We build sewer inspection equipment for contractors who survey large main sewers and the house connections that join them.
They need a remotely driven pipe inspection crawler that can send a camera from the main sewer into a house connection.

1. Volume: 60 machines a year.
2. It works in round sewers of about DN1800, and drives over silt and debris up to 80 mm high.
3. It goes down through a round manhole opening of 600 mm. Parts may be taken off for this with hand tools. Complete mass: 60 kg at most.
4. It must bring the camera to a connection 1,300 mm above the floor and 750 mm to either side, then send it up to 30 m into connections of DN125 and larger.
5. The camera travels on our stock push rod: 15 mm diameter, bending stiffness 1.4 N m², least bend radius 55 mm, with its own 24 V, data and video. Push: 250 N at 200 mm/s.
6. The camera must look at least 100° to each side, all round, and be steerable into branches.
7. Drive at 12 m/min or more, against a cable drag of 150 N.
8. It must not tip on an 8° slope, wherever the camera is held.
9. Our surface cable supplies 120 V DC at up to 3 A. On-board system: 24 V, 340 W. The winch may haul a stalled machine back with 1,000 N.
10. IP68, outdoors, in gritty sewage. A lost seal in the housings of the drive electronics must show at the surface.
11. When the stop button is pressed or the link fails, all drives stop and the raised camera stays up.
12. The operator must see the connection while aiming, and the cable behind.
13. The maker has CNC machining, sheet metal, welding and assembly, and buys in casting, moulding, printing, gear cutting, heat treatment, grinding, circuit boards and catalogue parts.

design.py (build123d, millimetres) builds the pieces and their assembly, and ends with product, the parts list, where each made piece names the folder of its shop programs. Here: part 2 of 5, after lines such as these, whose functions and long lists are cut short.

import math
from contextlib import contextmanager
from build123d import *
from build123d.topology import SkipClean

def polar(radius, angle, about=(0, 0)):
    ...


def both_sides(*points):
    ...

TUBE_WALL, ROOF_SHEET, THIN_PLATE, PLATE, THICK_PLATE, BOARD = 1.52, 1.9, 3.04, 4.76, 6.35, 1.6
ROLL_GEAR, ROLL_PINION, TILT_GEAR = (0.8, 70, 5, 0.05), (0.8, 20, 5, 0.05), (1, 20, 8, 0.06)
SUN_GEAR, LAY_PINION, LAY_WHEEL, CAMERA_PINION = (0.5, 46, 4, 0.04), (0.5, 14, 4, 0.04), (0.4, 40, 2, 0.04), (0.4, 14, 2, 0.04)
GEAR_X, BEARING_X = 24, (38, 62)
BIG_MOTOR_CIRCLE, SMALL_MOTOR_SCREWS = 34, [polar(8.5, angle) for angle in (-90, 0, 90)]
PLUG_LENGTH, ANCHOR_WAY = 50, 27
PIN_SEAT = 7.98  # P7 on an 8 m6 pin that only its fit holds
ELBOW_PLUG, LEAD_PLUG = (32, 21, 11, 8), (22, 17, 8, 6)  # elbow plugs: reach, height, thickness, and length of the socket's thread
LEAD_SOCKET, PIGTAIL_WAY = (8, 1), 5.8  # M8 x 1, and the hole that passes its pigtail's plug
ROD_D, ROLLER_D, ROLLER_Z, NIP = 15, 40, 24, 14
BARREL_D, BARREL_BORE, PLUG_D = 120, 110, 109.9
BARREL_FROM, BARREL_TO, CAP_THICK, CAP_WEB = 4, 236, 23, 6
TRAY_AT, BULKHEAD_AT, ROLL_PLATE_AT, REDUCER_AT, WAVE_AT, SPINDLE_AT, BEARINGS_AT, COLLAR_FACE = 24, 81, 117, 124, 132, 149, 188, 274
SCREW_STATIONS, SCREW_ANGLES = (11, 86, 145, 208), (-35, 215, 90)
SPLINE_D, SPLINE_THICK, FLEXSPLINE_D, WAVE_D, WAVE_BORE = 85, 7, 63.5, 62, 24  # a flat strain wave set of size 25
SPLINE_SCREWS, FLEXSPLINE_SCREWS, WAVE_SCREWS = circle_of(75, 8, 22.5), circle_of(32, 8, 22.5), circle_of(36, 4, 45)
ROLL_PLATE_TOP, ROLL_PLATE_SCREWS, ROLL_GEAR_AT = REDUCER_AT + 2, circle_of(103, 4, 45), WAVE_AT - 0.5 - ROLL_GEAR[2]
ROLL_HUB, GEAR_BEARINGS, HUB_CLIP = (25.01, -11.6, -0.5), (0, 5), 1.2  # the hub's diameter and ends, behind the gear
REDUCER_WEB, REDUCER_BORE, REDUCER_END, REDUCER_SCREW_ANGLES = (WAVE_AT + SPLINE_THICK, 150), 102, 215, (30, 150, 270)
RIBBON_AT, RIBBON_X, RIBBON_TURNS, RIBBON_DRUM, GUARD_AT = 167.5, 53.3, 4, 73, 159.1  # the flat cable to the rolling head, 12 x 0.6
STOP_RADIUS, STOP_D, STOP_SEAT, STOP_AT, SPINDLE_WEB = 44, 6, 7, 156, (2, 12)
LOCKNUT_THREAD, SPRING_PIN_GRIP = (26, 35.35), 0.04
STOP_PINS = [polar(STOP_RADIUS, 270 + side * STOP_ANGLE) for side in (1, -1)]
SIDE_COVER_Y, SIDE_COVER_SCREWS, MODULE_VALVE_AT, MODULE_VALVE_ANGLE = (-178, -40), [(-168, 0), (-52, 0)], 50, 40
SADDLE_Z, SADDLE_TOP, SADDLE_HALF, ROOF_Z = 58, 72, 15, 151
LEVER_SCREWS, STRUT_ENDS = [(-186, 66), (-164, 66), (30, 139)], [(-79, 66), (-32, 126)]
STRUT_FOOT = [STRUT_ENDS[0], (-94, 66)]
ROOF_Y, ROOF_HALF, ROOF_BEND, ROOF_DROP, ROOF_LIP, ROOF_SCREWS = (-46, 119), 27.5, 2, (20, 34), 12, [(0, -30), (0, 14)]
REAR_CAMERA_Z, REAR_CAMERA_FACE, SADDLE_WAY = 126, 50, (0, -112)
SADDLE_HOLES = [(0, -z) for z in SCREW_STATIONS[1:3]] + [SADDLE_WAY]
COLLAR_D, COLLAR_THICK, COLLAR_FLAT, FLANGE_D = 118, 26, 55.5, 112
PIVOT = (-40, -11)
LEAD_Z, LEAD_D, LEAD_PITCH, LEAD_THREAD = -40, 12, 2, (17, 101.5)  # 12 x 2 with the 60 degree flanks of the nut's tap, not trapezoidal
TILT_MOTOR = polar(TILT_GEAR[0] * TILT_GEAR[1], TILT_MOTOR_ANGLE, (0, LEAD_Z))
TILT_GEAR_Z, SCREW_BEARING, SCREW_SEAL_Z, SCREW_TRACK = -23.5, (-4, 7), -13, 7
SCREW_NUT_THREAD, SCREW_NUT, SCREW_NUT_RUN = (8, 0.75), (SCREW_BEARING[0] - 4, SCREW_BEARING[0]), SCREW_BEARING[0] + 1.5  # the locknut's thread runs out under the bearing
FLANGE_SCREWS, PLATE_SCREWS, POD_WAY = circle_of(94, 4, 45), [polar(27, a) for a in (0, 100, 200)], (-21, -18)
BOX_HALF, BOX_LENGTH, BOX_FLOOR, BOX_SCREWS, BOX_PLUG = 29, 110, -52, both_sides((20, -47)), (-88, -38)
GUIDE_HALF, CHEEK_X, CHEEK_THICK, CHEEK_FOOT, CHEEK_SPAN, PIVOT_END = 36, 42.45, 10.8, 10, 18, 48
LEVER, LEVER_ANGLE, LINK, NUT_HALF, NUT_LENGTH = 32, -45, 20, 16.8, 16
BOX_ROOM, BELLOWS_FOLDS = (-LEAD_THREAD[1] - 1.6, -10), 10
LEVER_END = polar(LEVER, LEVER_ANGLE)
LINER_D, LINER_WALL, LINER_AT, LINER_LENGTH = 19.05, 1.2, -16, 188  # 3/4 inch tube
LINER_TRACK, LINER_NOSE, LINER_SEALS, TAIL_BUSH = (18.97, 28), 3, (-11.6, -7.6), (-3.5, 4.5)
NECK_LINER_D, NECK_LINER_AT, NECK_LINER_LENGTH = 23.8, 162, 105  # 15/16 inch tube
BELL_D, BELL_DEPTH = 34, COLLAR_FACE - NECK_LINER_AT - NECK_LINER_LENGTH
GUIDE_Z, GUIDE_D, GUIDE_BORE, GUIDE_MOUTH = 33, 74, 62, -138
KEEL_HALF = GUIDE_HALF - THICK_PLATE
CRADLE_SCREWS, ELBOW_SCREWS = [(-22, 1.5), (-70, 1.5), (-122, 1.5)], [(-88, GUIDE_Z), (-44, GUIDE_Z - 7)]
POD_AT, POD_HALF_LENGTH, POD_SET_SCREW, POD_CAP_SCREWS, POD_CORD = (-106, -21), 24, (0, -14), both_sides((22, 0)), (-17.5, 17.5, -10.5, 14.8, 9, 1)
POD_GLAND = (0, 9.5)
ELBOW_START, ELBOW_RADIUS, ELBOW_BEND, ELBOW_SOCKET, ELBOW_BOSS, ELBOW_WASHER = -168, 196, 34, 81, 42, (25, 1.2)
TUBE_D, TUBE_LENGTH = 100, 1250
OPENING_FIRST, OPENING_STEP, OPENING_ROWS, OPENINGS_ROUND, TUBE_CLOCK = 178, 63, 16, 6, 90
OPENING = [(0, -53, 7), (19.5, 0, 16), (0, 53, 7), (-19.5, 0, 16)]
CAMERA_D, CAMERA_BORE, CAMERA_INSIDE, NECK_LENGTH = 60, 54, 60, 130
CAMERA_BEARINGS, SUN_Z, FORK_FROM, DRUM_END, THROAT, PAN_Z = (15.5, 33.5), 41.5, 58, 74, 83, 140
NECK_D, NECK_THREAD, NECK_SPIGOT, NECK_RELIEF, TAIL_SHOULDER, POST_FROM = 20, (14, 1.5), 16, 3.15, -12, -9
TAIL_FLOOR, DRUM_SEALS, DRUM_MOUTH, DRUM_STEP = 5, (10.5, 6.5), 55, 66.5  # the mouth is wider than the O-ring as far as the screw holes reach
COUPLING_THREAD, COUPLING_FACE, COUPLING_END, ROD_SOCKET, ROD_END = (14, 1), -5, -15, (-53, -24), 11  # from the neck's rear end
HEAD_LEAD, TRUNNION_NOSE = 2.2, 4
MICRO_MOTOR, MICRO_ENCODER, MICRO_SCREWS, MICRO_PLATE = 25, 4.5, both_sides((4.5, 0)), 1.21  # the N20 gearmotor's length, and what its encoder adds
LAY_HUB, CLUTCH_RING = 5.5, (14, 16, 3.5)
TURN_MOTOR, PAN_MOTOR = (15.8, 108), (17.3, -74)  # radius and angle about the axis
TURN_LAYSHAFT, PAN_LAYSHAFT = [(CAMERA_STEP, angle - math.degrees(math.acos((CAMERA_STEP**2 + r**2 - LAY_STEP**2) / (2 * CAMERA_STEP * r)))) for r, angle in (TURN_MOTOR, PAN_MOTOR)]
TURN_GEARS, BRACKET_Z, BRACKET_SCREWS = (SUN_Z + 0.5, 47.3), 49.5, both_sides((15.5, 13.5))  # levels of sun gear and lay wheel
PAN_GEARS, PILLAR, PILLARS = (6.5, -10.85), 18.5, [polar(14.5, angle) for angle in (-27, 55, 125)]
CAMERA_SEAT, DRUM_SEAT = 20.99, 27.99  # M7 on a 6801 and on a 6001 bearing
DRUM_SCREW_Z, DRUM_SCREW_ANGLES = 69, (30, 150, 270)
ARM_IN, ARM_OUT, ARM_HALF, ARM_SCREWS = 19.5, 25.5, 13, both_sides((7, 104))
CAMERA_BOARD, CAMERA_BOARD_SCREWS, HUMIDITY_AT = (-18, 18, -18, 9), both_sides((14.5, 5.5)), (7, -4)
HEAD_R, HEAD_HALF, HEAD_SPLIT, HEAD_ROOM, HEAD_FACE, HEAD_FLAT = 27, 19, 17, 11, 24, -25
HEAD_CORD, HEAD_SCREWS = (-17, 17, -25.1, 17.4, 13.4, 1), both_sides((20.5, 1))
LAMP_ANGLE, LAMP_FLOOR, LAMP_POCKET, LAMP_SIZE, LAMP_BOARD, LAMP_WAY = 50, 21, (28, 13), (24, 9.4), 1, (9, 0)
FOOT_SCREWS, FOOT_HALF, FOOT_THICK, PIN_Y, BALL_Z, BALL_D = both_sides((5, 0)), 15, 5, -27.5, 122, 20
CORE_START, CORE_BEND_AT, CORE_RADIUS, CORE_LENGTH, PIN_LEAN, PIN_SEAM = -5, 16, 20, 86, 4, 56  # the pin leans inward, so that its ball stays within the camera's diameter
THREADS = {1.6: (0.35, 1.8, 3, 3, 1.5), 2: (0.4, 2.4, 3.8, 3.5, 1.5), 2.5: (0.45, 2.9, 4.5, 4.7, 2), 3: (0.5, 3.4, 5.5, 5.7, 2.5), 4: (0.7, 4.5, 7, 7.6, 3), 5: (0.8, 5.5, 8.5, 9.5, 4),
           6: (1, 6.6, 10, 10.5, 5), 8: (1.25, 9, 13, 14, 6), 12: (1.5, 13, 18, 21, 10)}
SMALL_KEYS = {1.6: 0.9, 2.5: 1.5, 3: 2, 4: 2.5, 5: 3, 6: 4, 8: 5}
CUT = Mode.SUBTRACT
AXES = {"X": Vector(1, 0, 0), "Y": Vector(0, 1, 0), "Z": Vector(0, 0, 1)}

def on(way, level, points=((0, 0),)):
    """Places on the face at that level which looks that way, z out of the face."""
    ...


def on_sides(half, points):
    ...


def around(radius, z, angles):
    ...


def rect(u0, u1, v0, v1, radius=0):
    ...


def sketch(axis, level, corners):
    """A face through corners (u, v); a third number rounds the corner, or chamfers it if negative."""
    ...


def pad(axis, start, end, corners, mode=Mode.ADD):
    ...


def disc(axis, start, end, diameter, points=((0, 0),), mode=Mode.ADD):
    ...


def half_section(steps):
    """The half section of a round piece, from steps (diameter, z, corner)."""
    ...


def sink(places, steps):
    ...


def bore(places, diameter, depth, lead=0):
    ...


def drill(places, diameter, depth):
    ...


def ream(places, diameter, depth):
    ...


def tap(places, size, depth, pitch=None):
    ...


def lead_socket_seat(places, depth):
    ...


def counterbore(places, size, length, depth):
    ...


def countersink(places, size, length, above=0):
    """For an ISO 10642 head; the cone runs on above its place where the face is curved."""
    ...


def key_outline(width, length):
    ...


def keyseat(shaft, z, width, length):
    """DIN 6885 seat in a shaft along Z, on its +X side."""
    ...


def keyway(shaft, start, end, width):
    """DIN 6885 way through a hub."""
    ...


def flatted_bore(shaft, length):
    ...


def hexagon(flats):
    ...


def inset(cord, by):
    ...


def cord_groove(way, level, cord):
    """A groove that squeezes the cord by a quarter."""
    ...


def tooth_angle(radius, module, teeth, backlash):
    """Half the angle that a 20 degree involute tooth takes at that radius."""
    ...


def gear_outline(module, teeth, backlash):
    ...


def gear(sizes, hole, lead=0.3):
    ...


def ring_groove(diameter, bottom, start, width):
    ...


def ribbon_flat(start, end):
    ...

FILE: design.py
def make_roll_gear():
    module, teeth, width, backlash = ROLL_GEAR
    face, (hub, start, end) = width + 0.5, ROLL_HUB
    with BuildPart() as part:  # its hub is held in the two 6705 bearings by a shoulder and a snap ring, and its pilot centres the wave generator
        extrude(gear_outline(module, teeth, backlash), width, dir=AXES["Z"])
        revolve(half_section([(0, start), (hub, start, -0.3), *ring_groove(hub, 24.2, ROLL_PLATE_AT - ROLL_GEAR_AT - HUB_CLIP - 0.1, HUB_CLIP + 0.1), (hub, end), (27, end), (27, 0), (44, 0), (44, face),
                              (WAVE_BORE - 0.04, face), (WAVE_BORE - 0.04, face + 3, -0.4), (0, face + 3)]))
        bore(on("+Z", face + 3), 20.5, face + 3 - start)
        bore(on("+Z", face, WAVE_SCREWS), 3, face)
    return part.part


def make_roll_pinion():
    module, teeth, width, backlash = ROLL_PINION
    with BuildPart() as part:
        extrude(gear_outline(module, teeth, backlash), width, dir=AXES["Z"])
        flatted_bore(6, width)
    return part.part


REDUCER_SCREWS = around(PLUG_D / 2 - 0.3, SCREW_STATIONS[3], REDUCER_SCREW_ANGLES)


def make_reducer_housing():
    back, front = REDUCER_WEB
    with BuildPart() as part:  # the flat cable winds in the room ahead of the web
        revolve(half_section([(96, REDUCER_AT, -0.5), (PLUG_D, REDUCER_AT, -0.5), (PLUG_D, REDUCER_END, -0.5), (REDUCER_BORE, REDUCER_END, -1), (REDUCER_BORE, front), (68, front), (68, back),
                              (SPLINE_D + 0.04, back), (SPLINE_D + 0.04, WAVE_AT + 2, -0.5), (96, WAVE_AT + 2)]))
        ribbon_flat(REDUCER_AT, RIBBON_AT + 10)
        pad("X", 48, 55, rect(2, 12, RIBBON_AT - 7.5, RIBBON_AT + 7.5, 2.2), CUT)
        bore(on("-Z", back, SPLINE_SCREWS), 3, front - back)
        ream(on("+Z", front, STOP_PINS), STOP_D, STOP_SEAT)
        tap(around(PLUG_D / 2, SCREW_STATIONS[2], SCREW_ANGLES), 5, 9)
        tap(on("-Z", REDUCER_AT, ROLL_PLATE_SCREWS), 3, 10)
        bore(around(PLUG_D / 2, SCREW_STATIONS[3], SCREW_ANGLES), 5.5, 5)
        countersink(REDUCER_SCREWS, 4, 5, 0.4)
    return part.part


def make_bearing_housing():
    flange, step = BARREL_TO - BEARINGS_AT, REDUCER_END - BEARINGS_AT
    with BuildPart() as part:  # seats for two 61815 bearings and two 80 x 90 x 5 seals
        revolve(half_section([(94.99, 0, -0.8), (REDUCER_BORE - 0.05, 0, -0.8), (REDUCER_BORE - 0.05, step), (PLUG_D, step, -0.5), *ring_groove(PLUG_D, 107, 38, 2.65), (PLUG_D, flange), (BARREL_D, flange),
                              (BARREL_D, 54, 4), (83, 54), (83, 52), (90, 52), (90, 40, -0.5), (94.99, 40)]))
        bore(around(PLUG_D / 2, SCREW_STATIONS[3] - BEARINGS_AT, SCREW_ANGLES), 5.5, 9)
        bore(around(PLUG_D / 2, SCREW_STATIONS[3] - BEARINGS_AT, REDUCER_SCREW_ANGLES), 4.5, 9)
        bore(around(BARREL_D / 2, flange + 3, (25, 115, 205, 295)), 4, 3.5)  # for a pin spanner
    return part.part


def make_bearing_spacer():
    with BuildPart() as part:
        revolve(half_section(rect(82, 94.9, 0, 20, -0.4)))
        bore(around(47.5, 10, SCREW_ANGLES), 5, 8)
        bore(around(47.5, 10, REDUCER_SCREW_ANGLES), 4, 8)
    return part.part


def make_bearing_sleeve():
    with BuildPart() as part:
        revolve(half_section(rect(75.1, 80.5, 0, 20, -0.3)))
    return part.part


def make_locknut_ring():
    with BuildPart() as part:  # keeps the locknut off the bearing's outer ring
        revolve(half_section(rect(75.1, 80.5, 0, 3)))
    return part.part


def make_roll_spindle():
    end, guard, ribbon = COLLAR_FACE - COLLAR_THICK - SPINDLE_AT, GUARD_AT + TUBE_WALL - SPINDLE_AT, RIBBON_AT - SPINDLE_AT
    (back, floor), (start, relief), shoulder = SPINDLE_WEB, LOCKNUT_THREAD, BEARINGS_AT + 40 - SPINDLE_AT
    with BuildPart() as part:  # its pilot centres the flexspline; M75 x 1.5 for a DIN 70852 locknut
        revolve(half_section([(20, -2.5), (WAVE_BORE - 0.04, -2.5, -0.5), (WAVE_BORE - 0.04, 0), (40, 0), (40, back), (70, back, -0.5), (70, guard), (RIBBON_DRUM, guard), (RIBBON_DRUM, start), (75, start),
                              *ring_groove(75, 72.8, relief, 3.15), (75, shoulder), (80, shoulder, -0.6), (80, end - 5), (FLANGE_D - 0.06, end - 5), *ring_groove(FLANGE_D - 0.06, 109.7, end - 3.3, 2),
                              (FLANGE_D - 0.06, end, -0.4), (69, end, -0.5), (69, floor, -3.5), (20, floor)]))
        pad("Y", 30, 38, rect(-4, 4, ribbon - 6.4, ribbon + 7, 2.2), CUT)  # way of the flat cable
        countersink(on("-Z", end - 5, FLANGE_SCREWS), 5, 5)
        bore(on("-Z", 0, FLEXSPLINE_SCREWS), 5, floor)
        ream(on("-Y", -35, [(0, STOP_AT - SPINDLE_AT)]), STOP_D, 12)
    return part.part


def make_ribbon_guard():
    with BuildPart() as part:  # keeps the flat cable off the stop pins
        disc("Z", 0, TUBE_WALL, REDUCER_BORE - 1)
        bore(on("+Z", TUBE_WALL), 70.3, TUBE_WALL)
    return part.part


def make_rod_liner():
    inside, (track, end) = LINER_D - 2 * LINER_WALL, LINER_TRACK
    with BuildPart() as part:  # its tail is tapered, ground and hard-chromed for the bush and the seals
        revolve(half_section([(inside, 0, -0.2), (17.8, 0), (track, LINER_NOSE), (track, end), (LINER_D, end), (LINER_D, LINER_LENGTH), (inside, LINER_LENGTH)]))
    return part.part


def make_neck_liner():
    with BuildPart() as part:  # takes the camera's neck while the camera lies in the cradle
        revolve(half_section(rect(NECK_LINER_D - 2 * LINER_WALL, NECK_LINER_D, 0, NECK_LINER_LENGTH)))
    return part.part


def make_liner_bush():
    outside = NECK_LINER_D - 2 * LINER_WALL - 0.1
    with BuildPart() as part:  # joins the two liners, and leads the rod's fitting into the narrow one
        revolve(half_section([(LINER_D + 0.1, 0), (outside, 0, -0.3), (outside, 14), (19.5, 14), (16.6, 11), (16.6, 10), (LINER_D + 0.1, 10)]))
    return part.part


def make_bell_mouth():
    inside = NECK_LINER_D - 2 * LINER_WALL - 0.2
    with BuildPart() as part:  # the rod bends over its polished lip, and never meets the liner's edge
        revolve(half_section([(inside, -BELL_DEPTH, -0.2), (BELL_D + 0.04, -BELL_DEPTH, -0.5), (BELL_D + 0.04, 0), (27.6, 0, 4), (inside, -4.4, 7)]))
    return part.part


def make_side_cover():
    front, rear = SIDE_COVER_Y
    with BuildPart() as part:  # its screws seat on spacers, which carry their load and their seal
        disc("Y", front, rear - 34, 44, [(45, 0)])
        disc("Y", rear - 34, rear, 46, [(45, 0)])
        pad("Y", front, rear, rect(50, 70, -15, 15), Mode.INTERSECT)
        disc("Y", front, rear, BARREL_D, mode=CUT)
        bore(on("+X", 69, SIDE_COVER_SCREWS), 6.2, 10)
        bore(on("+X", 69, SIDE_COVER_SCREWS), 8, 5)
    return part.part


# ---------------------------------------------------------------- top bracket


def make_saddle():
    wide = SADDLE_HALF + THICK_PLATE
    left = [(SADDLE_HALF, -196, 3), (SADDLE_HALF, -102, 4), (wide, -102, 1), (wide, -70, 3)]
    with BuildPart() as part:
        pad("Z", SADDLE_Z, SADDLE_TOP, left + [(-x, y, r) for x, y, r in reversed(left)])
        counterbore(on("+Z", SADDLE_TOP, SADDLE_HOLES[:2]), 5, SADDLE_TOP - SADDLE_Z, 4.5)
        lead_socket_seat(on("+Z", SADDLE_TOP, [SADDLE_WAY]), SADDLE_TOP - SADDLE_Z)
        bore(on("-Z", SADDLE_Z, SADDLE_HOLES), 9.7, 1.15)  # seats of 6 x 1.5 O-rings
        tap(on_sides(SADDLE_HALF, LEVER_SCREWS[:2]) + on_sides(wide, STRUT_FOOT), 5, 11)
    return part.part


def make_bracket_lever():
    with BuildPart() as part:
        pad("Z", 0, THICK_PLATE, [(-198, SADDLE_Z + 0.5, 4), (-146, SADDLE_Z + 0.5, 12), (-24, 112, 20), (36, 112, 8), (46, 149, 3), (-36, 149, 4), (-46, 138, 4), (-66, 138, 14), (-198, 78, 10)])
        bore(on("+Z", THICK_PLATE, [polar(31 * k, 24, (-143, 81)) for k in range(4)]), 24, THICK_PLATE)
        bore(on("+Z", THICK_PLATE, LEVER_SCREWS + STRUT_ENDS[1:]), 5.5, THICK_PLATE)
    return part.part


def make_bracket_strut():
    with BuildPart() as part:
        pad("Z", 0, THIN_PLATE, [(-101, 59, 4), (-73, 59, 6), (-19.5, 127.5, 8), (-33.5, 138.5, 8), (-85, 73, 4), (-101, 73, 4)])
        bore(on("+Z", THIN_PLATE, STRUT_FOOT + STRUT_ENDS[1:]), 5.5, THIN_PLATE)
    return part.part


def camera_seat(place):
    """Window recess and bore of a 20 mm camera module."""
    sink(place, [(0, 0), (24.1, 0), (24.1, -2), (20.1, -2), (20.1, -30), (0, -30)])


def make_rear_camera_block():
    with BuildPart() as part:
        pad("X", -SADDLE_HALF, SADDLE_HALF, [(-42, 112, 6), (REAR_CAMERA_FACE, 112), (REAR_CAMERA_FACE, ROOF_Z), (-42, ROOF_Z)])
        camera_seat(on("+Y", REAR_CAMERA_FACE, [(0, REAR_CAMERA_Z)]))
        pad("Z", 112, 134, rect(-8, 8, -18, 22, 6.5), CUT)  # filled with potting resin round the lead
        tap(on_sides(SADDLE_HALF, [LEVER_SCREWS[2], STRUT_ENDS[1]]), 5, 11.8)
        tap(on("+Z", ROOF_Z, ROOF_SCREWS), 5, 11.5)
    return part.part


def make_roof():
    front, rear = ROOF_Y
    half, inner, outer = ROOF_HALF + ROOF_SHEET, ROOF_BEND, ROOF_BEND + ROOF_SHEET
    short, long = ROOF_DROP
    with BuildPart() as part:
        pad("Y", front, rear, [(-half, -long), (-ROOF_HALF, -long), (-ROOF_HALF, 0, inner), (ROOF_HALF, 0, inner), (ROOF_HALF, -long), (half, -long), (half, ROOF_SHEET, outer), (-half, ROOF_SHEET, outer)])
        pad("X", -half, half, [(front, -short), (rear - 22, -short), (rear - 12, -long), (front, -long)], CUT)
        lip = front - 2 - inner
        pad("X", inner - ROOF_HALF, ROOF_HALF - inner, [(front, 0), (lip, 0, inner), (lip, -ROOF_LIP), (lip - ROOF_SHEET, -ROOF_LIP), (lip - ROOF_SHEET, ROOF_SHEET, outer), (front, ROOF_SHEET)])
        bore(on("+Z", ROOF_SHEET, ROOF_SCREWS), 5.5, ROOF_SHEET)
    return part.part


# ---------------------------------------------------------------- rolling head and tilt drive


def make_roll_collar():
    back = -COLLAR_THICK
    with BuildPart() as part:
        revolve(half_section([(NECK_LINER_D + 0.08, back + 11, -0.6), (30, back + 11), (30, back), (FLANGE_D, back), (FLANGE_D, back - 4.5, -0.6), (COLLAR_D, back - 4.5, -0.5), (COLLAR_D, 0, -3),
                              (BELL_D, 0), (BELL_D, -BELL_DEPTH), (NECK_LINER_D + 0.08, -BELL_DEPTH)]))
        sink(on("+Z", 0, [(0, LEAD_Z)]), [(0, 0), (22, 0), (22, SCREW_BEARING[0]), (14, SCREW_BEARING[0]), (14, SCREW_SEAL_Z), (9, SCREW_SEAL_Z), (9, back), (0, back)])  # 30/8 bearing, locknut and 7 x 14 x 4 seal
        pad("Z", back + 6, 0, rect(-30, 30, COLLAR_FLAT, COLLAR_D), CUT)
        disc("Z", -11, 0, 14, both_sides((COLLAR_D / 2 + 1, PIVOT[1])), CUT)
        disc("Z", back, back + 11, 26, [(0, LEAD_Z), TILT_MOTOR], CUT)
        tap(on("-Z", back, FLANGE_SCREWS), 5, 9)
        tap(on("-Z", back, PLATE_SCREWS), 3, 6)
        tap(on("+Z", 0, BOX_SCREWS + both_sides(*[(CHEEK_X, PIVOT[1] + side * CHEEK_SPAN) for side in (1, -1)])), 5, 11.5)
        lead_socket_seat(on("+Z", 0, [POD_WAY]), COLLAR_THICK)
    return part.part


def make_tilt_motor_plate():
    with BuildPart() as part:
        disc("Z", 0, 3, 67)
        bore(on("+Z", 3), 24.5, 3)
        bore(on("+Z", 3, [TILT_MOTOR]), 11.1, 3)
        bore([Pos(*TILT_MOTOR) * p for p in on("+Z", 3, SMALL_MOTOR_SCREWS)], 2.4, 3)
        bore(on("+Z", 3, PLATE_SCREWS), 3.4, 3)
        bore(on("+Z", 3, [POD_WAY]), PIGTAIL_WAY, 3)
    return part.part


def make_tilt_gear():
    with BuildPart() as part:
        gear(TILT_GEAR, 6)
        keyway(6, 0, TILT_GEAR[2], 2)
    return part.part


def make_lead_screw():
    start, end = LEAD_THREAD
    seat = TILT_GEAR_Z + TILT_GEAR[2]
    with BuildPart() as part:  # a locknut holds its bearing against the shoulder, so that the bearing takes the thrust both ways
        revolve(half_section([(0, TILT_GEAR_Z - 1), (6.03, TILT_GEAR_Z - 1, -0.4), (6.03, seat), (SCREW_TRACK - 0.5, seat), (SCREW_TRACK, seat + 0.8), (SCREW_TRACK, SCREW_NUT[0] - 0.5), (8, SCREW_NUT[0]),
                              (8, SCREW_BEARING[1]), (LEAD_D, SCREW_BEARING[1]), *ring_groove(LEAD_D, 8, start - 6, 6), (LEAD_D, end, -1), (7.95, end), (7.95, BOX_LENGTH - 2, -0.5), (0, BOX_LENGTH - 2)]))
        keyseat(6, TILT_GEAR_Z + 4, 2, 7)
    return part.part


def make_tilt_nut():
    half, sole = NUT_LENGTH / 2, BOX_FLOOR - LEAD_Z + 0.1
    with BuildPart() as part:  # it runs on two narrow soles, which push grit out of the box's windows
        pad("Y", -half, half, rect(-NUT_HALF, NUT_HALF, sole, 10, 1.5))
        pad("Y", -half, half, rect(-13, 13, sole - 10, sole + 2.5, 5), CUT)
        bore(on("+Y", half), LEAD_D, NUT_LENGTH)
        ream(on_sides(NUT_HALF, [(0, 0)]), PIN_SEAT, 6.5)
    return part.part


def make_tilt_link():
    with BuildPart() as part:
        pad("Z", 0, PLATE, rect(-7, LINK + 7, -7, 7, 7))
        bore(on("+Z", PLATE, [(0, 0), (LINK, 0)]), 8.03, PLATE)
    return part.part


def make_lever_pin():
    shoulder = NUT_HALF + PLATE + 0.4
    with BuildPart() as part:
        revolve(half_section([(0, NUT_HALF), (7.97, NUT_HALF, -0.4), (7.97, shoulder), (14, shoulder), (14, KEEL_HALF), (10.04, KEEL_HALF), (10.04, GUIDE_HALF, -0.4), (0, GUIDE_HALF)]))
        tap(on("+Z", GUIDE_HALF), 4, 8.2)
    return part.part


def make_pivot_pin():
    with BuildPart() as part:
        revolve(half_section([(0, KEEL_HALF - 3), (14, KEEL_HALF - 3, -0.5), (14, KEEL_HALF), (12.04, KEEL_HALF), (12.04, GUIDE_HALF, -0.4), (7.96, GUIDE_HALF), (7.96, PIVOT_END, -0.4), (0, PIVOT_END)]))
        tap(on("+Z", PIVOT_END), 4, 8.2)
    return part.part


def make_tilt_box():
    front, rear = BOX_ROOM
    with BuildPart() as part:
        pad("Y", -BOX_LENGTH, 0, [(-BOX_HALF, -64, -10), (BOX_HALF, -64, -10), (BOX_HALF, -26), (-BOX_HALF, -26)])
        pad("Z", BOX_FLOOR, -26, rect(-23, 23, front, rear, 6), CUT)
        pad("X", -BOX_HALF, BOX_HALF, [(-74, BOX_FLOOR, 6), (rear, BOX_FLOOR), (rear, 0), (-74, 0)], CUT)  # way of the lever pins, and the floor's drain
        pad("Z", -28, -26, rect(-7, 7, -BOX_LENGTH, front), CUT)  # clears the pod's gland
        bore(on("+Y", 0, [(0, LEAD_Z)]), 13.5, -rear)
        bore(on("+Y", 0, [(0, LEAD_Z)]), 22, SCREW_BEARING[1] + 0.1)  # the 30/8 bearing centres the box
        bore(on("-Y", -BOX_LENGTH, [(0, LEAD_Z)]), 10, BOX_LENGTH + front)
        bore(on("+Y", 0, BOX_SCREWS), 5.5, -rear)
        bore(on("-Y", -BOX_LENGTH, BOX_SCREWS), 6, 14)  # the key's way to the screws: box, nut and bellows come off from the front
        countersink(on_sides(BOX_HALF, [BOX_PLUG]), 5, 2.9)
        bore(on_sides(BOX_HALF, [BOX_PLUG]), 5, 6)
    return part.part


def make_cheek():
    reach = -PIVOT[0]
    foot = reach - CHEEK_FOOT
    with BuildPart() as part:
        pad("X", -CHEEK_THICK / 2, CHEEK_THICK / 2, [(-10.5, -10.5, 10.5), (foot, -10.5, 3), (foot, -23, 2), (reach, -23), (reach, 23), (foot, 23, 2), (foot, 10.5, 3), (-10.5, 10.5, 10.5)])
        bore(on("+X", CHEEK_THICK / 2), 10, CHEEK_THICK)
        bore(on("+Y", reach, [(0, CHEEK_SPAN), (0, -CHEEK_SPAN)]), 5.5, CHEEK_FOOT)
    return part.part


# ---------------------------------------------------------------- guide and tube


def make_guide_plate():
    y, z = LEVER_END
    with BuildPart() as part:
        pad("Z", 0, THICK_PLATE, [(14, 10, 9), (GUIDE_MOUTH + 4, 10, 2), (GUIDE_MOUTH - 2, -38, 18), (-94, -38, 3), (-84, -8, 8), (-6, -8, 12), (y - 5, z - 11, 10), (y + 19, z - 11, 10)])
        bore(on("+Z", THICK_PLATE), 12, THICK_PLATE)
        bore(on("+Z", THICK_PLATE, [LEVER_END]), 10, THICK_PLATE)
        bore(on("+Z", THICK_PLATE, CRADLE_SCREWS + [POD_AT]), 4.5, THICK_PLATE)
    return part.part


def mouth_slope(gap=0):
    return [(GUIDE_MOUTH - gap, -6), (GUIDE_MOUTH - gap, 6), (-88 - gap, 72)]


def make_cradle():
    with BuildPart() as part:
        disc("Y", GUIDE_MOUTH, -8, GUIDE_D, [(0, GUIDE_Z)])
        pad("Y", GUIDE_MOUTH, -8, rect(-KEEL_HALF, KEEL_HALF, -4.5, 14))
        pad("X", -40, 40, [*mouth_slope(), (-78, 72), (-63, 37, 10), (-8, 36, 8), (-8, -6)], Mode.INTERSECT)
        disc("Y", GUIDE_MOUTH, -8, GUIDE_BORE, [(0, GUIDE_Z)], CUT)
        pad("Y", GUIDE_MOUTH, -8, rect(-14, 14, GUIDE_Z, 80), CUT)  # the rod rises through this slot as the guide tilts
        bore(on_sides(40, ELBOW_SCREWS), 5, 14)
        bore(on_sides(KEEL_HALF, CRADLE_SCREWS), 5, 9)
    return part.part

def along_elbow(angle):
    """The place on the elbow's centre line so far round its bend, z forward."""
    return Pos(0, ELBOW_START, GUIDE_Z + ELBOW_RADIUS) * Rot(-angle, 0, 0) * Pos(0, 0, -ELBOW_RADIUS) * Rot(90, 0, 0)


def make_elbow():
    start, hem = GUIDE_MOUTH - 4, 11.5
    stations = [*on("-Y", start, [(0, GUIDE_Z)]), along_elbow(ELBOW_BEND / 4), along_elbow(ELBOW_BEND * 5 / 8), along_elbow(ELBOW_BEND)]
    spigot = TUBE_D - 2 * TUBE_WALL - 0.3
    with BuildPart() as part:  # it is socketed over the cradle, whose bore it carries on: the camera passes, and the rod bends along one smooth floor
        disc("Y", start, -80, GUIDE_D + 2, [(0, GUIDE_Z)])
        pad("X", -40, 40, [*mouth_slope(0.3), (0, 72), (0, -6)], CUT)
        extrude(stations[0] * (Face(Wire.make_circle(ELBOW_SOCKET / 2)) - Face(Wire.make_circle(GUIDE_D / 2 + 0.2))), -start, dir=AXES["Y"])
        pad("X", -45, 45, [(start, -10), (GUIDE_MOUTH - 1, -10), (GUIDE_MOUTH - 1, hem), (-33, hem, 5), (-33, 36, 5), (-63, 37, 10), (-79, 75), (start, 75)], Mode.INTERSECT)
        for side in (1, -1):
            for at, diameter, washer in zip(ELBOW_SCREWS, (ELBOW_WASHER[0] + 1, 10), (ELBOW_WASHER[1], 0)):
                disc("X", side * (GUIDE_D / 2 + 0.5), side * (ELBOW_BOSS - washer), diameter, [at])
        loft([place * Face(Wire.make_circle(d / 2)) for place, d in zip(stations, (ELBOW_SOCKET, 88, 95, TUBE_D))])
        extrude(stations[-1] * Face(Wire.make_circle(spigot / 2)), 40)
        loft([place * Face(Wire.make_circle(d / 2)) for place, d in zip(stations, (GUIDE_BORE, 78, 86, 89))], mode=CUT)
        sink([stations[-1] * Pos(0, 0, 40)], [(0, 0), (spigot - 2, 0), (89, -12), (89, -40), (0, -40)])
        disc("Y", start, -20, GUIDE_BORE, [(0, GUIDE_Z)], CUT)
        pad("X", -10, 10, [(-128, 55), (-128, 61), (-104, 65, 30), (-97, 70.5), (-97, 80), (-70, 80), (-70, 55)], CUT)  # rounds the roof's edge, where the rod lies as it is drawn back
        bore(on_sides(ELBOW_BOSS, ELBOW_SCREWS), 4.5, 8)
    return part.part


def opening_places():
    step = 360 / OPENINGS_ROUND
    return [(step * (k + row % 2 / 2), OPENING_FIRST + row * OPENING_STEP) for row in range(OPENING_ROWS) for k in range(OPENINGS_ROUND)]


def make_extension_tube():
    middle = (TUBE_D - TUBE_WALL) / 2
    diamond = sketch("X", middle, OPENING).outer_wire()
    opening = Solid.make_loft([diamond.transform_geometry(Matrix([[k, 0, 0, 0], [0, k, 0, 0], [0, 0, 1, 0]])) for k in (0.85, 1.05)], ruled=True)
    rows = [0, *sorted({z for _, z in opening_places()}), TUBE_LENGTH]
    with SkipClean(), BuildPart() as part:
        revolve(half_section([(TUBE_D, z) for z in rows] + [(TUBE_D - 2 * TUBE_WALL, z) for z in reversed(rows)]), clean=False)
        add([Rot(0, 0, angle) * Pos(0, 0, z) * opening for angle, z in opening_places()], mode=CUT, clean=False)
    return part.part


def make_mouth_ring():
    inside = TUBE_D - 2 * TUBE_WALL
    with BuildPart() as part:  # leads the camera back over the tube's edge
        revolve(half_section([(TUBE_D + 0.3, -10), (TUBE_D + 3, -10), (TUBE_D + 7, 0), (TUBE_D + 7, 11.5, 1.2), (inside, 2, 6), (inside, 0), (TUBE_D + 0.3, 0)]))
    return part.part


def make_pod():
    with BuildPart() as part:
        pad("Y", -POD_HALF_LENGTH, POD_HALF_LENGTH, rect(-KEEL_HALF, KEEL_HALF, -16, 16, 11))
        disc("Y", -POD_HALF_LENGTH - 8, 0, 29)
        camera_seat(on("-Y", -POD_HALF_LENGTH - 8))
        pad("Y", -2, POD_HALF_LENGTH, rect(-15, 15, -8, 12.3, 6.5), CUT)
        cord_groove("+Y", POD_HALF_LENGTH, POD_CORD)
        tap(on("+Y", POD_HALF_LENGTH, POD_CAP_SCREWS), 3, 6)
        tap(on_sides(KEEL_HALF, [(0, 0)]), 4, 10)
        bore(on("-Z", -16, [POD_SET_SCREW]), 4, 7)
    return part.part


def make_pod_cap():
    with BuildPart() as part:
        pad("Z", 0, PLATE, rect(-29, 29, -16, 16, 11))
        bore(on("+Z", PLATE, POD_CAP_SCREWS), 3.4, PLATE)
        bore(on("+Z", PLATE, [POD_GLAND]), 6, PLATE)  # M6 gland
    return part.part


def make_pod_boss():
    with BuildPart() as part:
        revolve(half_section([(4.5, 0), (16, 0), (16, 4, -1.5), (8, 4), (8, 1.5), (4.5, 1.5)]))
    return part.part


# ---------------------------------------------------------------- lateral camera; z runs forward


def make_rod_fitting():
    (mouth, floor), size, seat = ROD_SOCKET, COUPLING_THREAD[0], ROD_SOCKET[1] + 3
    with BuildPart() as part:  # the rod's jacket is pared to fit, and potted in it with core and braid; it passes liner and rollers, so the rod draws out of the module once the camera is unplugged
        revolve(half_section([(ROD_END + 0.2, mouth), (ROD_D - 1, mouth), (ROD_D, mouth + 3), (ROD_D, COUPLING_END - 0.2), (12.6, COUPLING_END - 0.2), (12.6, COUPLING_END + 1.8), (size, COUPLING_END + 1.8),
                              (size, COUPLING_FACE, -0.7), (9, COUPLING_FACE, -0.3), (9, seat), (6, seat), (6, floor), (ROD_END + 0.2, floor)]))
    return part.part


def make_camera_tail():
    end, relief, floor = TAIL_SHOULDER - NECK_SPIGOT, TAIL_SHOULDER - NECK_RELIEF, CAMERA_BEARINGS[0] - 1.5
    with BuildPart() as part:  # its cone starts under the neck's coils, so that nothing hooks as the camera is drawn back
        revolve(half_section([(6, end), (NECK_THREAD[0], end, -1), (NECK_THREAD[0], relief), (11.8, relief), (11.8, TAIL_SHOULDER), (NECK_D - 2, TAIL_SHOULDER), (CAMERA_D, 27, 20),
                              (CAMERA_D, 42, -0.4), (CAMERA_BORE, 42, -0.8), (CAMERA_BORE, 30), (34, 30), (34, floor), (29, floor), (29, TAIL_FLOOR), (14, TAIL_FLOOR, -0.3), (14, POST_FROM), (6, POST_FROM)]))
    return part.part


def hexagon_end(start, end):
    extrude(Pos(0, 0, start) * Face(Wire.make_circle(7)) - sketch("Z", start, hexagon(9.97)), end - start, dir=AXES["Z"], mode=CUT)


def make_camera_post():
    with BuildPart() as part:  # the seals run on its hardened collar; groove for a DIN 471 9 circlip
        revolve(half_section([(6.6, POST_FROM + 0.3), (14.04, POST_FROM + 0.3, -0.5), (14.04, TAIL_FLOOR), (16, TAIL_FLOOR), (16, CAMERA_BEARINGS[0] - 1.5), (15, CAMERA_BEARINGS[0]),
                              (12, CAMERA_BEARINGS[0]), (12, 46), (8.6, 46), (8.6, 47.1), (9, 47.1), (9, 48.5), (6.6, 48.5)]))
        hexagon_end(SUN_Z, 46)
    return part.part


def make_camera_drum():
    back, nose = CAMERA_BEARINGS[0], TAIL_FLOOR + 1
    with BuildPart() as part:  # seats for two 16 x 24 x 4 seals, and for two 6001 bearings and their spacer
        revolve(half_section([(22, back - 1), (24, back - 1), (24, nose, -0.4), (28, nose, -0.4), (28, back - 1), (33, back - 1, -0.4), (33, 30.5), (53.8, 30.5, -0.6), *ring_groove(53.8, 51.4, 35, 2),
                              (53.8, 42.5), (CAMERA_D, 42.5, -0.4), (CAMERA_D, DRUM_END, -0.4), (DRUM_MOUTH, DRUM_END, -0.4), (DRUM_MOUTH, DRUM_STEP), (CAMERA_BORE, DRUM_STEP - 1.8),
                              (CAMERA_BORE, 46), (47, 46), (47, SUN_Z), (DRUM_SEAT, SUN_Z, -0.3), (DRUM_SEAT, back), (22, back)]))
        countersink(around(CAMERA_D / 2 - 0.2, DRUM_SCREW_Z, DRUM_SCREW_ANGLES), 3, 4, 0.3)
    return part.part


def make_drum_spacer():
    with BuildPart() as part:
        revolve(half_section(rect(24, 27.9, 0, CAMERA_BEARINGS[1] - CAMERA_BEARINGS[0] - 8, -0.3)))
    return part.part


def make_sun_gear():
    with BuildPart() as part:
        gear(SUN_GEAR, CLUTCH_RING[1])
    return part.part


def make_clutch_hub():
    (seat, outside, length), width = CLUTCH_RING, SUN_GEAR[2]
    with BuildPart() as part:  # the sun gear sits on it on a tolerance ring, which slips when the camera is knocked
        revolve(half_section([(0, -0.5), (14.5, -0.5), (14.5, 0), (outside - 0.2, 0), (outside - 0.2, width - length), (seat, width - length), (seat, width, -0.3), (0, width)]))
        pad("Z", -0.5, width, hexagon(10), CUT)
    return part.part


def lay_pinion(start, end):
    """The teeth that walk round the sun gear, and between these levels the flat for the lay wheel."""
    module, teeth, width, backlash = LAY_PINION
    extrude(gear_outline(module, teeth, backlash), width, dir=AXES["Z"])
    pad("Y", LAY_HUB * 5 / 12, LAY_HUB, rect(-LAY_HUB, LAY_HUB, start, end), CUT)


def make_pan_layshaft():
    sun, wheel = PAN_GEARS
    low, high = 0.05 - HEAD_ROOM - sun, HEAD_ROOM - 0.1 - sun
    with BuildPart() as part:
        revolve(half_section([(0, low - 3), (2.98, low - 3, -0.4), (2.98, low), (LAY_HUB, low), (LAY_HUB, high), (2.98, high), (2.98, high + 3, -0.4), (0, high + 3)]))
        lay_pinion(low, wheel + LAY_WHEEL[2] - sun)
    return part.part


def make_rotation_layshaft():
    sun, wheel = TURN_GEARS
    low, high = SUN_Z + 0.2 - sun, BRACKET_Z - 0.1 - sun
    with BuildPart() as part:  # it runs greased on a hardened pin
        disc("Z", low, high, LAY_HUB)
        lay_pinion(wheel - sun, high)
        disc("Z", low, high, 3.03, mode=CUT)
    return part.part


def make_lay_wheel():
    module, teeth, width, backlash = LAY_WHEEL
    with BuildPart() as part:
        extrude(gear_outline(module, teeth, backlash), width, dir=AXES["Z"])
        flatted_bore(LAY_HUB, width)
    return part.part


def micro_motor_holes(place):
    """Pilot and two M1.6 screws of an N20 gearmotor, from the side of its pinion."""
    bore([place], 4.1, MICRO_PLATE)
    countersink([place * Pos(*at) for at in MICRO_SCREWS], 1.6, MICRO_PLATE)


PAN_SEAT = Pos(*polar(*PAN_MOTOR)) * Rot(0, 0, PAN_MOTOR[1] + 90)


def make_pan_motor_plate():
    with BuildPart() as part:
        pad("Z", 0, MICRO_PLATE, inset(HEAD_CORD, 1.85))
        pad("Z", 0, MICRO_PLATE, [(-11.5, 20), (-11.5, -30), (20, -30), (20, -5), (11.5, 1, 4), (11.5, 20)], Mode.INTERSECT)  # the lamps' leads pass beside it
        bore(on("+Z", MICRO_PLATE), 13, MICRO_PLATE)
        bore(on("+Z", MICRO_PLATE, [polar(*PAN_LAYSHAFT)]), LAY_HUB + 0.5, MICRO_PLATE)
        bore(on("+Z", MICRO_PLATE, PILLARS), 2.4, MICRO_PLATE)
        micro_motor_holes(PAN_SEAT * on("-Z", 0)[0])
    return part.part


def make_rotation_bracket():
    (x, y), height = polar(*TURN_MOTOR), FORK_FROM - BRACKET_Z
    with BuildPart() as part:
        pad("Z", 0, height, [(-20, 9.5), (20, 9.5), (20, 16, 3), (13, 22, 3), (-13, 22, 3), (-20, 16, 3)])
        pad("Z", MICRO_PLATE, height, rect(x - 6.5, x + 6.5, 0, 30), CUT)
        bore(on("-Z", 0, [polar(*TURN_LAYSHAFT)]), 3, height)
        counterbore(on("-Z", 0, BRACKET_SCREWS), 2.5, height, 4.5)
        micro_motor_holes(on("-Z", 0, [(x, y)])[0])
    return part.part


def make_camera_pinion():
    module, teeth, width, backlash = CAMERA_PINION
    with BuildPart() as part:
        extrude(gear_outline(module, teeth, backlash), width, dir=AXES["Z"])
        flatted_bore(3, width)
    return part.part


def fork_outline():
    """The shoulder is a ramp, which rides over the edges of the tube's openings."""
    tip, pilot = PAN_Z + ARM_HALF, DRUM_MOUTH - 0.06
    return half_section([(0, FORK_FROM), (53.94, FORK_FROM, -0.6), *ring_groove(53.94, 51.7, 60.5, 2), (53.94, DRUM_STEP + 0.2), (pilot, DRUM_STEP + 0.2, -0.3), (pilot, DRUM_END),
                         (CAMERA_D, DRUM_END), (CAMERA_D, DRUM_END + 1), (CAMERA_D - 6, THROAT, 6), (CAMERA_D - 2, THROAT + 6), (CAMERA_D - 2, tip), (0, tip)])


def make_camera_fork():
    tip = PAN_Z + ARM_HALF
    with BuildPart() as part:
        revolve(fork_outline())
        pad("X", -31, 31, [(-31, 0), (31, 0), (31, THROAT), (ARM_HALF, THROAT, 8.5), (ARM_HALF, tip, ARM_HALF), (-ARM_HALF, tip, ARM_HALF), (-ARM_HALF, THROAT, 8.5), (-31, THROAT)], Mode.INTERSECT)
        pad("Y", -31, 31, rect(-ARM_IN, ARM_IN, THROAT, 200, 8.5), CUT)
        for side in (1, -1):
            pad("X", side * ARM_OUT, side * 31, rect(-31, 31, THROAT, 200), CUT)
        pad("X", -ARM_OUT, -21, rect(-2.25, 2.25, THROAT + 4, PAN_Z, 2.25), CUT)  # wire way
        drill(on("-Z", FORK_FROM, [(-22.5, 0)]), 4, THROAT + 8 - FORK_FROM)
        bore(on_sides(ARM_OUT, [(0, PAN_Z)]), 12, ARM_OUT - ARM_IN)
        bore(on_sides(ARM_OUT, ARM_SCREWS), 3, ARM_OUT - ARM_IN)
        bore(on("-Z", FORK_FROM, [polar(*TURN_MOTOR)]), 16, 23)
        ream(on("-Z", FORK_FROM, [polar(*TURN_LAYSHAFT)]), 3, 6)
        tap(on("-Z", FORK_FROM, CAMERA_BOARD_SCREWS + BRACKET_SCREWS), 2.5, 5.5)
        tap(around(DRUM_MOUTH / 2, DRUM_SCREW_Z, DRUM_SCREW_ANGLES), 3, 6.5)
    return part.part


def make_arm_cover():
    with BuildPart() as part:
        disc("Z", THROAT + 0.3, PAN_Z - 5, CAMERA_D)
        pad("Y", -ARM_HALF, ARM_HALF, [(ARM_OUT, THROAT), (26.5, THROAT), (31, THROAT + 13), (31, 114), (27, 126), (27, PAN_Z), (ARM_OUT, PAN_Z)], Mode.INTERSECT)
        disc("X", 20, 31, 2 * ARM_HALF + 0.5, [(0, PAN_Z)], CUT)
        countersink(on("+X", 28, ARM_SCREWS), 3, 3)
        bore(on("+X", 31, ARM_SCREWS), 6.72, 3)
    return part.part


def make_tip_cap():
    with BuildPart() as part:
        revolve(half_section([(16.5, 0), (2 * ARM_HALF, 0), (2 * ARM_HALF, 1.4), (13, 4.3, 26), (0, 4.3), (0, 1.2), (16.5, 1.2)]))
    return part.part


def trunnion_outline():
    return half_section([(6.8, TRUNNION_NOSE), (8.4, TRUNNION_NOSE), (11.3, TRUNNION_NOSE + 2), (11.3, HEAD_ROOM), (12.01, HEAD_ROOM + 1.1), (12.01, ARM_OUT - 4.5), (12.04, ARM_OUT - 4),
                         (12.04, ARM_OUT), (16, ARM_OUT), (16, ARM_OUT + 1), (6.8, ARM_OUT + 1)])


def make_trunnion():
    with BuildPart() as part:  # the nose centres the sun gear, and the hexagon is in it before the press fit starts; a taper leads the O-ring on to its track; M8 for a puller
        revolve(trunnion_outline())
        bore(on("+Z", ARM_OUT + 1), 8, ARM_OUT - ARM_IN + 3)
        hexagon_end(TRUNNION_NOSE, HEAD_ROOM)
        bore(on("-Y", -6.1, [(0, 22.7)]), 3.5, 6)  # wire way
    return part.part


def pan_bearing_seat(place):
    """A 6801 bearing, and behind it the gland of a 12 x 1.5 O-ring."""
    sink(place, [(0, 0), (CAMERA_SEAT, 0), (CAMERA_SEAT, -5), (18, -5), (18, -5.3), (14.5, -5.3), (14.5, -7.1), (12.3, -7.1), (12.3, -8), (0, -8)])


LAMPS = [Rot(side * LAMP_ANGLE, 0, 0) * Pos(0, 0, LAMP_FLOOR) * Rot(0, 0, 180) for side in (1, -1)]


def head_outline(start, end):
    disc("X", start, end, 2 * HEAD_R)
    pad("X", start, end, rect(HEAD_FLAT, -HEAD_FLAT, -30, HEAD_FACE), Mode.INTERSECT)


def lamp_outline(gap):
    return rect(gap - LAMP_POCKET[0] / 2, LAMP_POCKET[0] / 2 - gap, gap - LAMP_POCKET[1] / 2, LAMP_POCKET[1] / 2 - gap, 2.2 - gap)


def make_camera_head():
    with BuildPart() as part:
        head_outline(-HEAD_HALF, HEAD_SPLIT)
        chamfer(part.edges().group_by(Axis.X)[0], 1.5)
        pad("X", -HEAD_ROOM, HEAD_SPLIT, inset(HEAD_CORD, 1.35), CUT)
        cord_groove("+X", HEAD_SPLIT, HEAD_CORD)
        pan_bearing_seat(on("+X", -HEAD_ROOM))
        ream(on("+X", -HEAD_ROOM, [polar(*PAN_LAYSHAFT), polar(*PAN_MOTOR)]), 5, 3)
        sink(on("+Z", HEAD_FACE), [(0, 0), (22, 0), (22, -3), (12.1, -3), (12.1, -16), (0, -16)])
        for lamp in LAMPS:
            extrude(lamp * sketch("Z", 0, lamp_outline(0)), 8, mode=CUT)
            bore([lamp * Pos(*LAMP_WAY)], 3, 9)
        tap(on("+X", HEAD_SPLIT, HEAD_SCREWS), 2.5, 7)
        tap(on("-Y", HEAD_FLAT, FOOT_SCREWS), 2.5, 4.2)
    return part.part


def make_head_cover():
    with BuildPart() as part:
        head_outline(HEAD_SPLIT, HEAD_HALF)
        chamfer(part.edges().group_by(Axis.X)[-1], 1.5)
        pad("X", HEAD_ROOM, HEAD_SPLIT, inset(HEAD_CORD, 1.39))
        extrude(on("+X", HEAD_ROOM)[0] * PAN_SEAT * sketch("Z", 0, rect(-6.4, 6.4, -5.3, 5.3, 3.3)), MICRO_MOTOR - PILLAR + 0.3, dir=AXES["X"], mode=CUT)
        ream(on("-X", HEAD_ROOM, [polar(*PAN_LAYSHAFT)]), 5, 3)
        tap(on("-X", HEAD_ROOM, PILLARS), 2, 4.6)
        pan_bearing_seat(on("-X", HEAD_ROOM))
        countersink(on("+X", HEAD_HALF, HEAD_SCREWS), 2.5, 2)
    return part.part


def make_lens_ring():
    with BuildPart() as part:
        revolve(half_section([(19.1, -2.8), (22.04, -2.8, -0.3), (22.04, 0), (24.6, 0), (24.6, 1.5, -0.5), (17, 1.5, -0.6), (17, 0.15), (19.1, 0.15)]))
    return part.part


def make_lamp_cover():
    with BuildPart() as part:
        pad("Z", 0, 8, lamp_outline(0.1))
        disc("X", -20, 20, 2 * HEAD_R, [(0, -LAMP_FLOOR)], Mode.INTERSECT)
        pad("Z", 0, 3.5, lamp_outline(1.4), CUT)
    return part.part


def make_lamp_board():
    with BuildPart() as part:
        pad("Z", 0, LAMP_BOARD, rect(-LAMP_SIZE[0] / 2, LAMP_SIZE[0] / 2, -LAMP_SIZE[1] / 2, LAMP_SIZE[1] / 2))
    return part.part


def make_camera_board():
    with BuildPart() as part:
        pad("Z", 0, BOARD, rect(*CAMERA_BOARD))
        bore(on("+Z", BOARD, CAMERA_BOARD_SCREWS), 2.7, BOARD)
    return part.part


def make_pin_foot():
    top, toe = HEAD_FLAT - FOOT_THICK, HEAD_FLAT - 1.5
    with BuildPart() as part:  # no prouder than the camera's body, and ramped at 19 degrees both ways
        pad("X", -8.5, 8.5, mirrored([(HEAD_FLAT, FOOT_HALF), (toe, FOOT_HALF), (top, FOOT_HALF - 10)]))
        pad("Y", top, HEAD_FLAT, rect(-8.5, 8.5, -FOOT_HALF, FOOT_HALF, 6), Mode.INTERSECT)
        countersink(on("-Y", top + 0.5, FOOT_SCREWS), 2.5, FOOT_THICK)
        bore(on("-Y", top, FOOT_SCREWS), 5.6, 0.5)
        pad("Y", top, HEAD_FLAT, rect(-2.5, 2.5, FOOT_HALF - 10, FOOT_HALF + 5, 2.5), CUT)
        bore(on("+Z", FOOT_HALF, [(0, PIN_Y)]), 3.1, FOOT_HALF - CORE_START)
    return part.part


def along_core(angle):
    return Pos(0, CORE_RADIUS, CORE_BEND_AT) * Rot(-angle, 0, 0) * Pos(0, -CORE_RADIUS)


def make_pin_core():
    with BuildPart() as part:  # superelastic: stiff up to the pan clutch's torque; it folds aside at a stub, and springs back
        with BuildLine():
            Line((0, 0, CORE_START), (0, 0, CORE_BEND_AT))
            ThreePointArc(*[along_core(PIN_LEAN * k / 2).position for k in range(3)])
            Line(along_core(PIN_LEAN).position, (along_core(PIN_LEAN) * Pos(0, 0, CORE_LENGTH)).position)
        with BuildSketch(Plane.XY.offset(CORE_START)):
            Circle(1.5)
        sweep()
    return part.part


def make_steering_pin():
    with BuildPart() as part:
        revolve(half_section([(0, PIN_SEAM), (7.4, PIN_SEAM), (9, PIN_SEAM + 5), (11.5, BALL_Z - 18, 20), (16, BALL_Z - 4), (0, BALL_Z - 4)]))
        with Locations((0, 0, BALL_Z)):
            Sphere(BALL_D / 2)
        bore(on("-Z", 0), 3.2, CORE_LENGTH + 1)  # for the core
        bore(on("-Y", -6, [(0, CORE_LENGTH)]), 2, 6)  # lets out powder, and later air and glue
    return part.part


# ---------------------------------------------------------------- bought parts


def round_part(*steps):
    with BuildPart() as part:
        revolve(half_section(steps))
    return part.part


def make_ring(inside, outside, width):
    return round_part(*rect(inside, outside, 0, width))


def socket_screw(steps, key, depth):
    top = steps[-1][1]
    with BuildPart() as part:
        revolve(half_section(steps))
        pad("Z", top - depth, top, hexagon(key), CUT)
    return part.part


def shank(size, length):
    return [(0, -length), (size, -length, -0.12 * size)]


def make_cap_screw(size, length):
    _, _, head, _, key = THREADS[size]
    return socket_screw([*shank(size, length), (size, 0), (head, 0), (head, size, -0.1 * size), (0, size)], key, 0.55 * size)


def make_button_screw(size, length):
    head, high = THREADS[size][3], 0.55 * size
    return socket_screw([*shank(size, length), (size, 0), (head, 0), (head, 0.15 * high), (0.8 * head, 0.75 * high, 0.5 * size), (0.8 * size, high), (0, high)], SMALL_KEYS[size], 0.6 * high)


def make_countersunk_screw(size, length):
    return socket_screw([*shank(size, length), (size, -0.62 * size), (2.24 * size, 0), (0, 0)], SMALL_KEYS[size], 0.44 * size)


def make_set_screw(size, length):
    return socket_screw([*shank(size, length), (size, 0), (0, 0)], size / 2, 0.39 * size)


def make_dowel(diameter, length):
    return round_part((0, 0), (diameter, 0, -diameter / 10), (diameter, length, -diameter / 10), (0, length))


def make_spring_pin(hole, wall, length):
    outside = hole + SPRING_PIN_GRIP  # as fitted, with its slot shut
    return round_part((outside - 2 * wall, 0), (outside, 0, -wall / 2), (outside, length, -wall / 2), (outside - 2 * wall, length))


def make_key(width, length):
    with BuildPart() as part:
        pad("X", -0.6 * width, 0.4 * width, key_outline(width, length))
    return part.part


def make_clip(groove, outside, gap, thick=1):
    with BuildPart() as part:
        revolve(half_section(rect(groove, outside, 0, thick)))
        pad("Z", 0, thick, rect(-gap / 2, gap / 2, -outside, 0), CUT)
    return part.part


def make_inner_ring(inside, outside, width):
    return make_ring(inside, inside + 0.32 * (outside - inside), width)


def make_outer_ring(inside, outside, width):
    return make_ring(inside + 0.32 * (outside - inside) + 0.06, outside, width)


def make_bush(length):
    return round_part((8.03, -length), (10, -length, -0.3), (10, 0), (12, 0), (12, 1), (8.03, 1))


def make_lip_seal(shaft, outside, width):
    return round_part((shaft + 1, 0), (outside, 0, -0.3), (outside, width, -0.3), (shaft + 1, width), (shaft - 0.3, width / 2))


def make_o_ring(inside, cord):
    with BuildPart() as part:
        Torus((inside + cord) / 2, cord / 2)
    return part.part


def make_cord_seal(cord):
    path = sketch("Z", 0, inset(cord, 0.675 * cord[5])).outer_wire()
    with BuildPart() as part:
        with BuildSketch(Plane(path @ 0, z_dir=path % 0)):
            Circle(cord[5] / 2)
        sweep(path=path)
    return part.part


def make_connector():
    with BuildPart() as part:
        revolve(half_section([(0, -8), (12, -8), (12, 4), (14.5, 4), (14.5, 18, -0.6), (13, 18), (13, 36), (9, PLUG_LENGTH), (0, PLUG_LENGTH)]))
        pad("Z", 0, 3, hexagon(15))
    return part.part


def make_elbow_connector(size, sizes=ELBOW_PLUG):
    reach, height, thick, depth = sizes
    nut, top = height - thick / 2 - 2.5, height + thick / 2 + 1.5
    with BuildPart() as part:
        revolve(half_section([(0, -depth), (size, -depth), (size, 4), (size + 2.5, 4), (size + 2.5, nut, -0.6), (size + 1, nut), (size + 1, top, -1), (0, top)]))
        pad("Z", 0, 3, hexagon(size + 3))
        disc("X", 0, reach, thick, [(0, height)])
    return part.part


def make_gland():
    with BuildPart() as part:
        revolve(half_section([*shank(6, 4.5), (6, 0), (7, 0), (7, 11, 1.5), (0, 11)]))
        for start, end in ((0, 2.5), (4.5, 9)):
            pad("Z", start, end, hexagon(8))
        bore(on("+Z", 11), 2.5, 16)
    return part.part


def make_pillar(size, flats, length):
    with BuildPart() as part:
        pad("Z", 0, length, hexagon(flats))
        revolve(half_section([*shank(size, size + 2), (size, 0), (0, 0)]))
        bore(on("+Z", length), size, 7)
    return part.part


def make_micro_gearmotor(encoder=0):
    """Size N20, behind its face at z = 0: a 10 x 12 x 9 spur gearbox on a flatted 12 mm motor."""
    with BuildPart() as part:
        disc("Z", -MICRO_MOTOR, -9, 12)
        pad("Z", -MICRO_MOTOR, -9, rect(-7, 7, -5, 5), Mode.INTERSECT)
        pad("Z", -9, 0, rect(-6, 6, -5, 5, 0.5))
        disc("Z", 0, 0.6, 4)
        if encoder:
            disc("Z", -MICRO_MOTOR - encoder, -MICRO_MOTOR, 14)
        bore(on("+Z", 0.6), 3.06, 8.6)
        bore(on("+Z", 0, MICRO_SCREWS), 1.6, 2.5)
    return part.part


def make_gearmotor(diameter, length, pilot, shaft, holes, screw):
    """The case behind its face at z = 0: planetary head, motor and encoder."""
    with BuildPart() as part:
        revolve(half_section([(0, -length), (diameter - 2, -length), (diameter - 2, -0.88 * length), (diameter, -0.88 * length), *ring_groove(diameter, diameter - 1, -0.5 * length, 1), (diameter, 0, -0.4),
                              (pilot, 0), (pilot, 2), (shaft + 0.06, 2), (shaft + 0.06, -12), (0, -12)]))
        bore(on("+Z", 0, holes), screw, 2 * screw + 1)
    return part.part


def make_motor_shaft(diameter, length, inside=12, plain=3, pilot=0):
    end = [(diameter - 2, length), (diameter - 2, length + pilot, -0.4)] if pilot else []
    with BuildPart() as part:
        revolve(half_section([(0, -inside), (diameter, -inside), (diameter, length, -0.4), *end, (0, length + pilot)]))
        pad("Y", diameter * 5 / 12, diameter, rect(-diameter, diameter, plain, length), CUT)
    return part.part


def make_keyed_motor_shaft():
    with BuildPart() as part:
        revolve(half_section([(0, -12), (5.98, -12), (5.98, 13.5, -0.4), (0, 13.5)]))
        pad("X", 1.8, 3.8, rect(-1, 1, 6, 13, 1))
    return part.part


def bevel_teeth(module, teeth, mate, face, back, hub, front):
    """A straight bevel gear with its apex at the origin, its boss from front to back."""
    cone, reach = math.atan2(teeth, mate), module * math.hypot(teeth, mate) / 2
    inner, virtual = (reach - face) / reach, reach * math.tan(cone)

    def at(height, scale=1):
        return scale * (reach * math.sin(cone) + height * math.cos(cone)), scale * (reach * math.cos(cone) - height * math.sin(cone))

    rim = [at(-1.6 * module, inner), at(module, inner), at(module), at(-2.5 * module)]
    boss = [(hub / 2, front), (hub / 2, rim[0][1])] if front else []
    revolve(sketch("Y", 0, [(0, front or rim[0][1]), *boss, *rim, (hub / 2, rim[-1][1]), (hub / 2, back), (0, back)]))
    heights = [-1.25 * module, -0.5 * module, 0, 0.5 * module, 1.1 * module]
    flank = [(h, 180 / teeth - tooth_angle(virtual + h, module, teeth / math.cos(cone), 0.05 * module) / math.cos(cone)) for h in heights]
    flanks = flank + [(h, -angle) for h, angle in reversed(flank)]
    toe, heel = ([(*polar(at(h)[0] * z / at(h)[1], angle), z) for h, angle in flanks] for z in (0.9 * rim[1][1], 1.1 * rim[3][1]))
    sides = [(toe[k - 1], toe[k], heel[k], heel[k - 1]) for k in range(len(flanks))]
    gap = Solid(Shell([Face(Wire.make_polygon(corners)) for corners in (toe, heel, *sides)]))
    add([Rot(0, 0, (k + 0.5) * 360 / teeth) * gap for k in range(teeth)], mode=CUT, clean=False)


def make_bevel_pinion(module, teeth, mate, face, back, hub, shaft):
    with BuildPart() as part:
        bevel_teeth(module, teeth, mate, face, back, hub, 0)
        flatted_bore(shaft, back)
    return part.part


def make_bevel_wheel():
    with BuildPart() as part:
        bevel_teeth(1.5, 36, 18, 10, GEAR_X, 26, 8)
        bore(on("+Z", GEAR_X), 17, GEAR_X)
        keyway(17, 0, GEAR_X, 5)
    return part.part


def make_feed_mitre_wheel():
    with BuildPart() as part:
        bevel_teeth(1.5, 16, 16, 6, 19.9, 16, 0)
        bore(on("+Z", 20), 8, 20)
        bore(on("+X", 8, [(0, 16.5)]), 3, 16)
    return part.part


def make_locknut():
    with BuildPart() as part:
        revolve(half_section([(75, 0), (90, 0, -0.5), (90, 10, -1), (75, 10)]))
        with PolarLocations(45, 6):
            Box(7, 10, 20, mode=CUT)
    return part.part


def make_screw_locknut():
    height = SCREW_NUT[1] - SCREW_NUT[0]
    with BuildPart() as part:
        revolve(half_section(rect(SCREW_NUT_THREAD[0], 13, 0, height)))
        chamfer(part.edges().filter_by(GeomType.CIRCLE).group_by(SortBy.RADIUS)[-1], 0.9)
        pad("Z", 0, height, hexagon(11), Mode.INTERSECT)
    return part.part


def make_circular_spline():
    with BuildPart() as part:
        revolve(half_section(rect(FLEXSPLINE_D + 0.1, SPLINE_D, 0, SPLINE_THICK, -0.3)))
        bore(on("-Z", 0, SPLINE_SCREWS), 3.4, SPLINE_THICK)
    return part.part
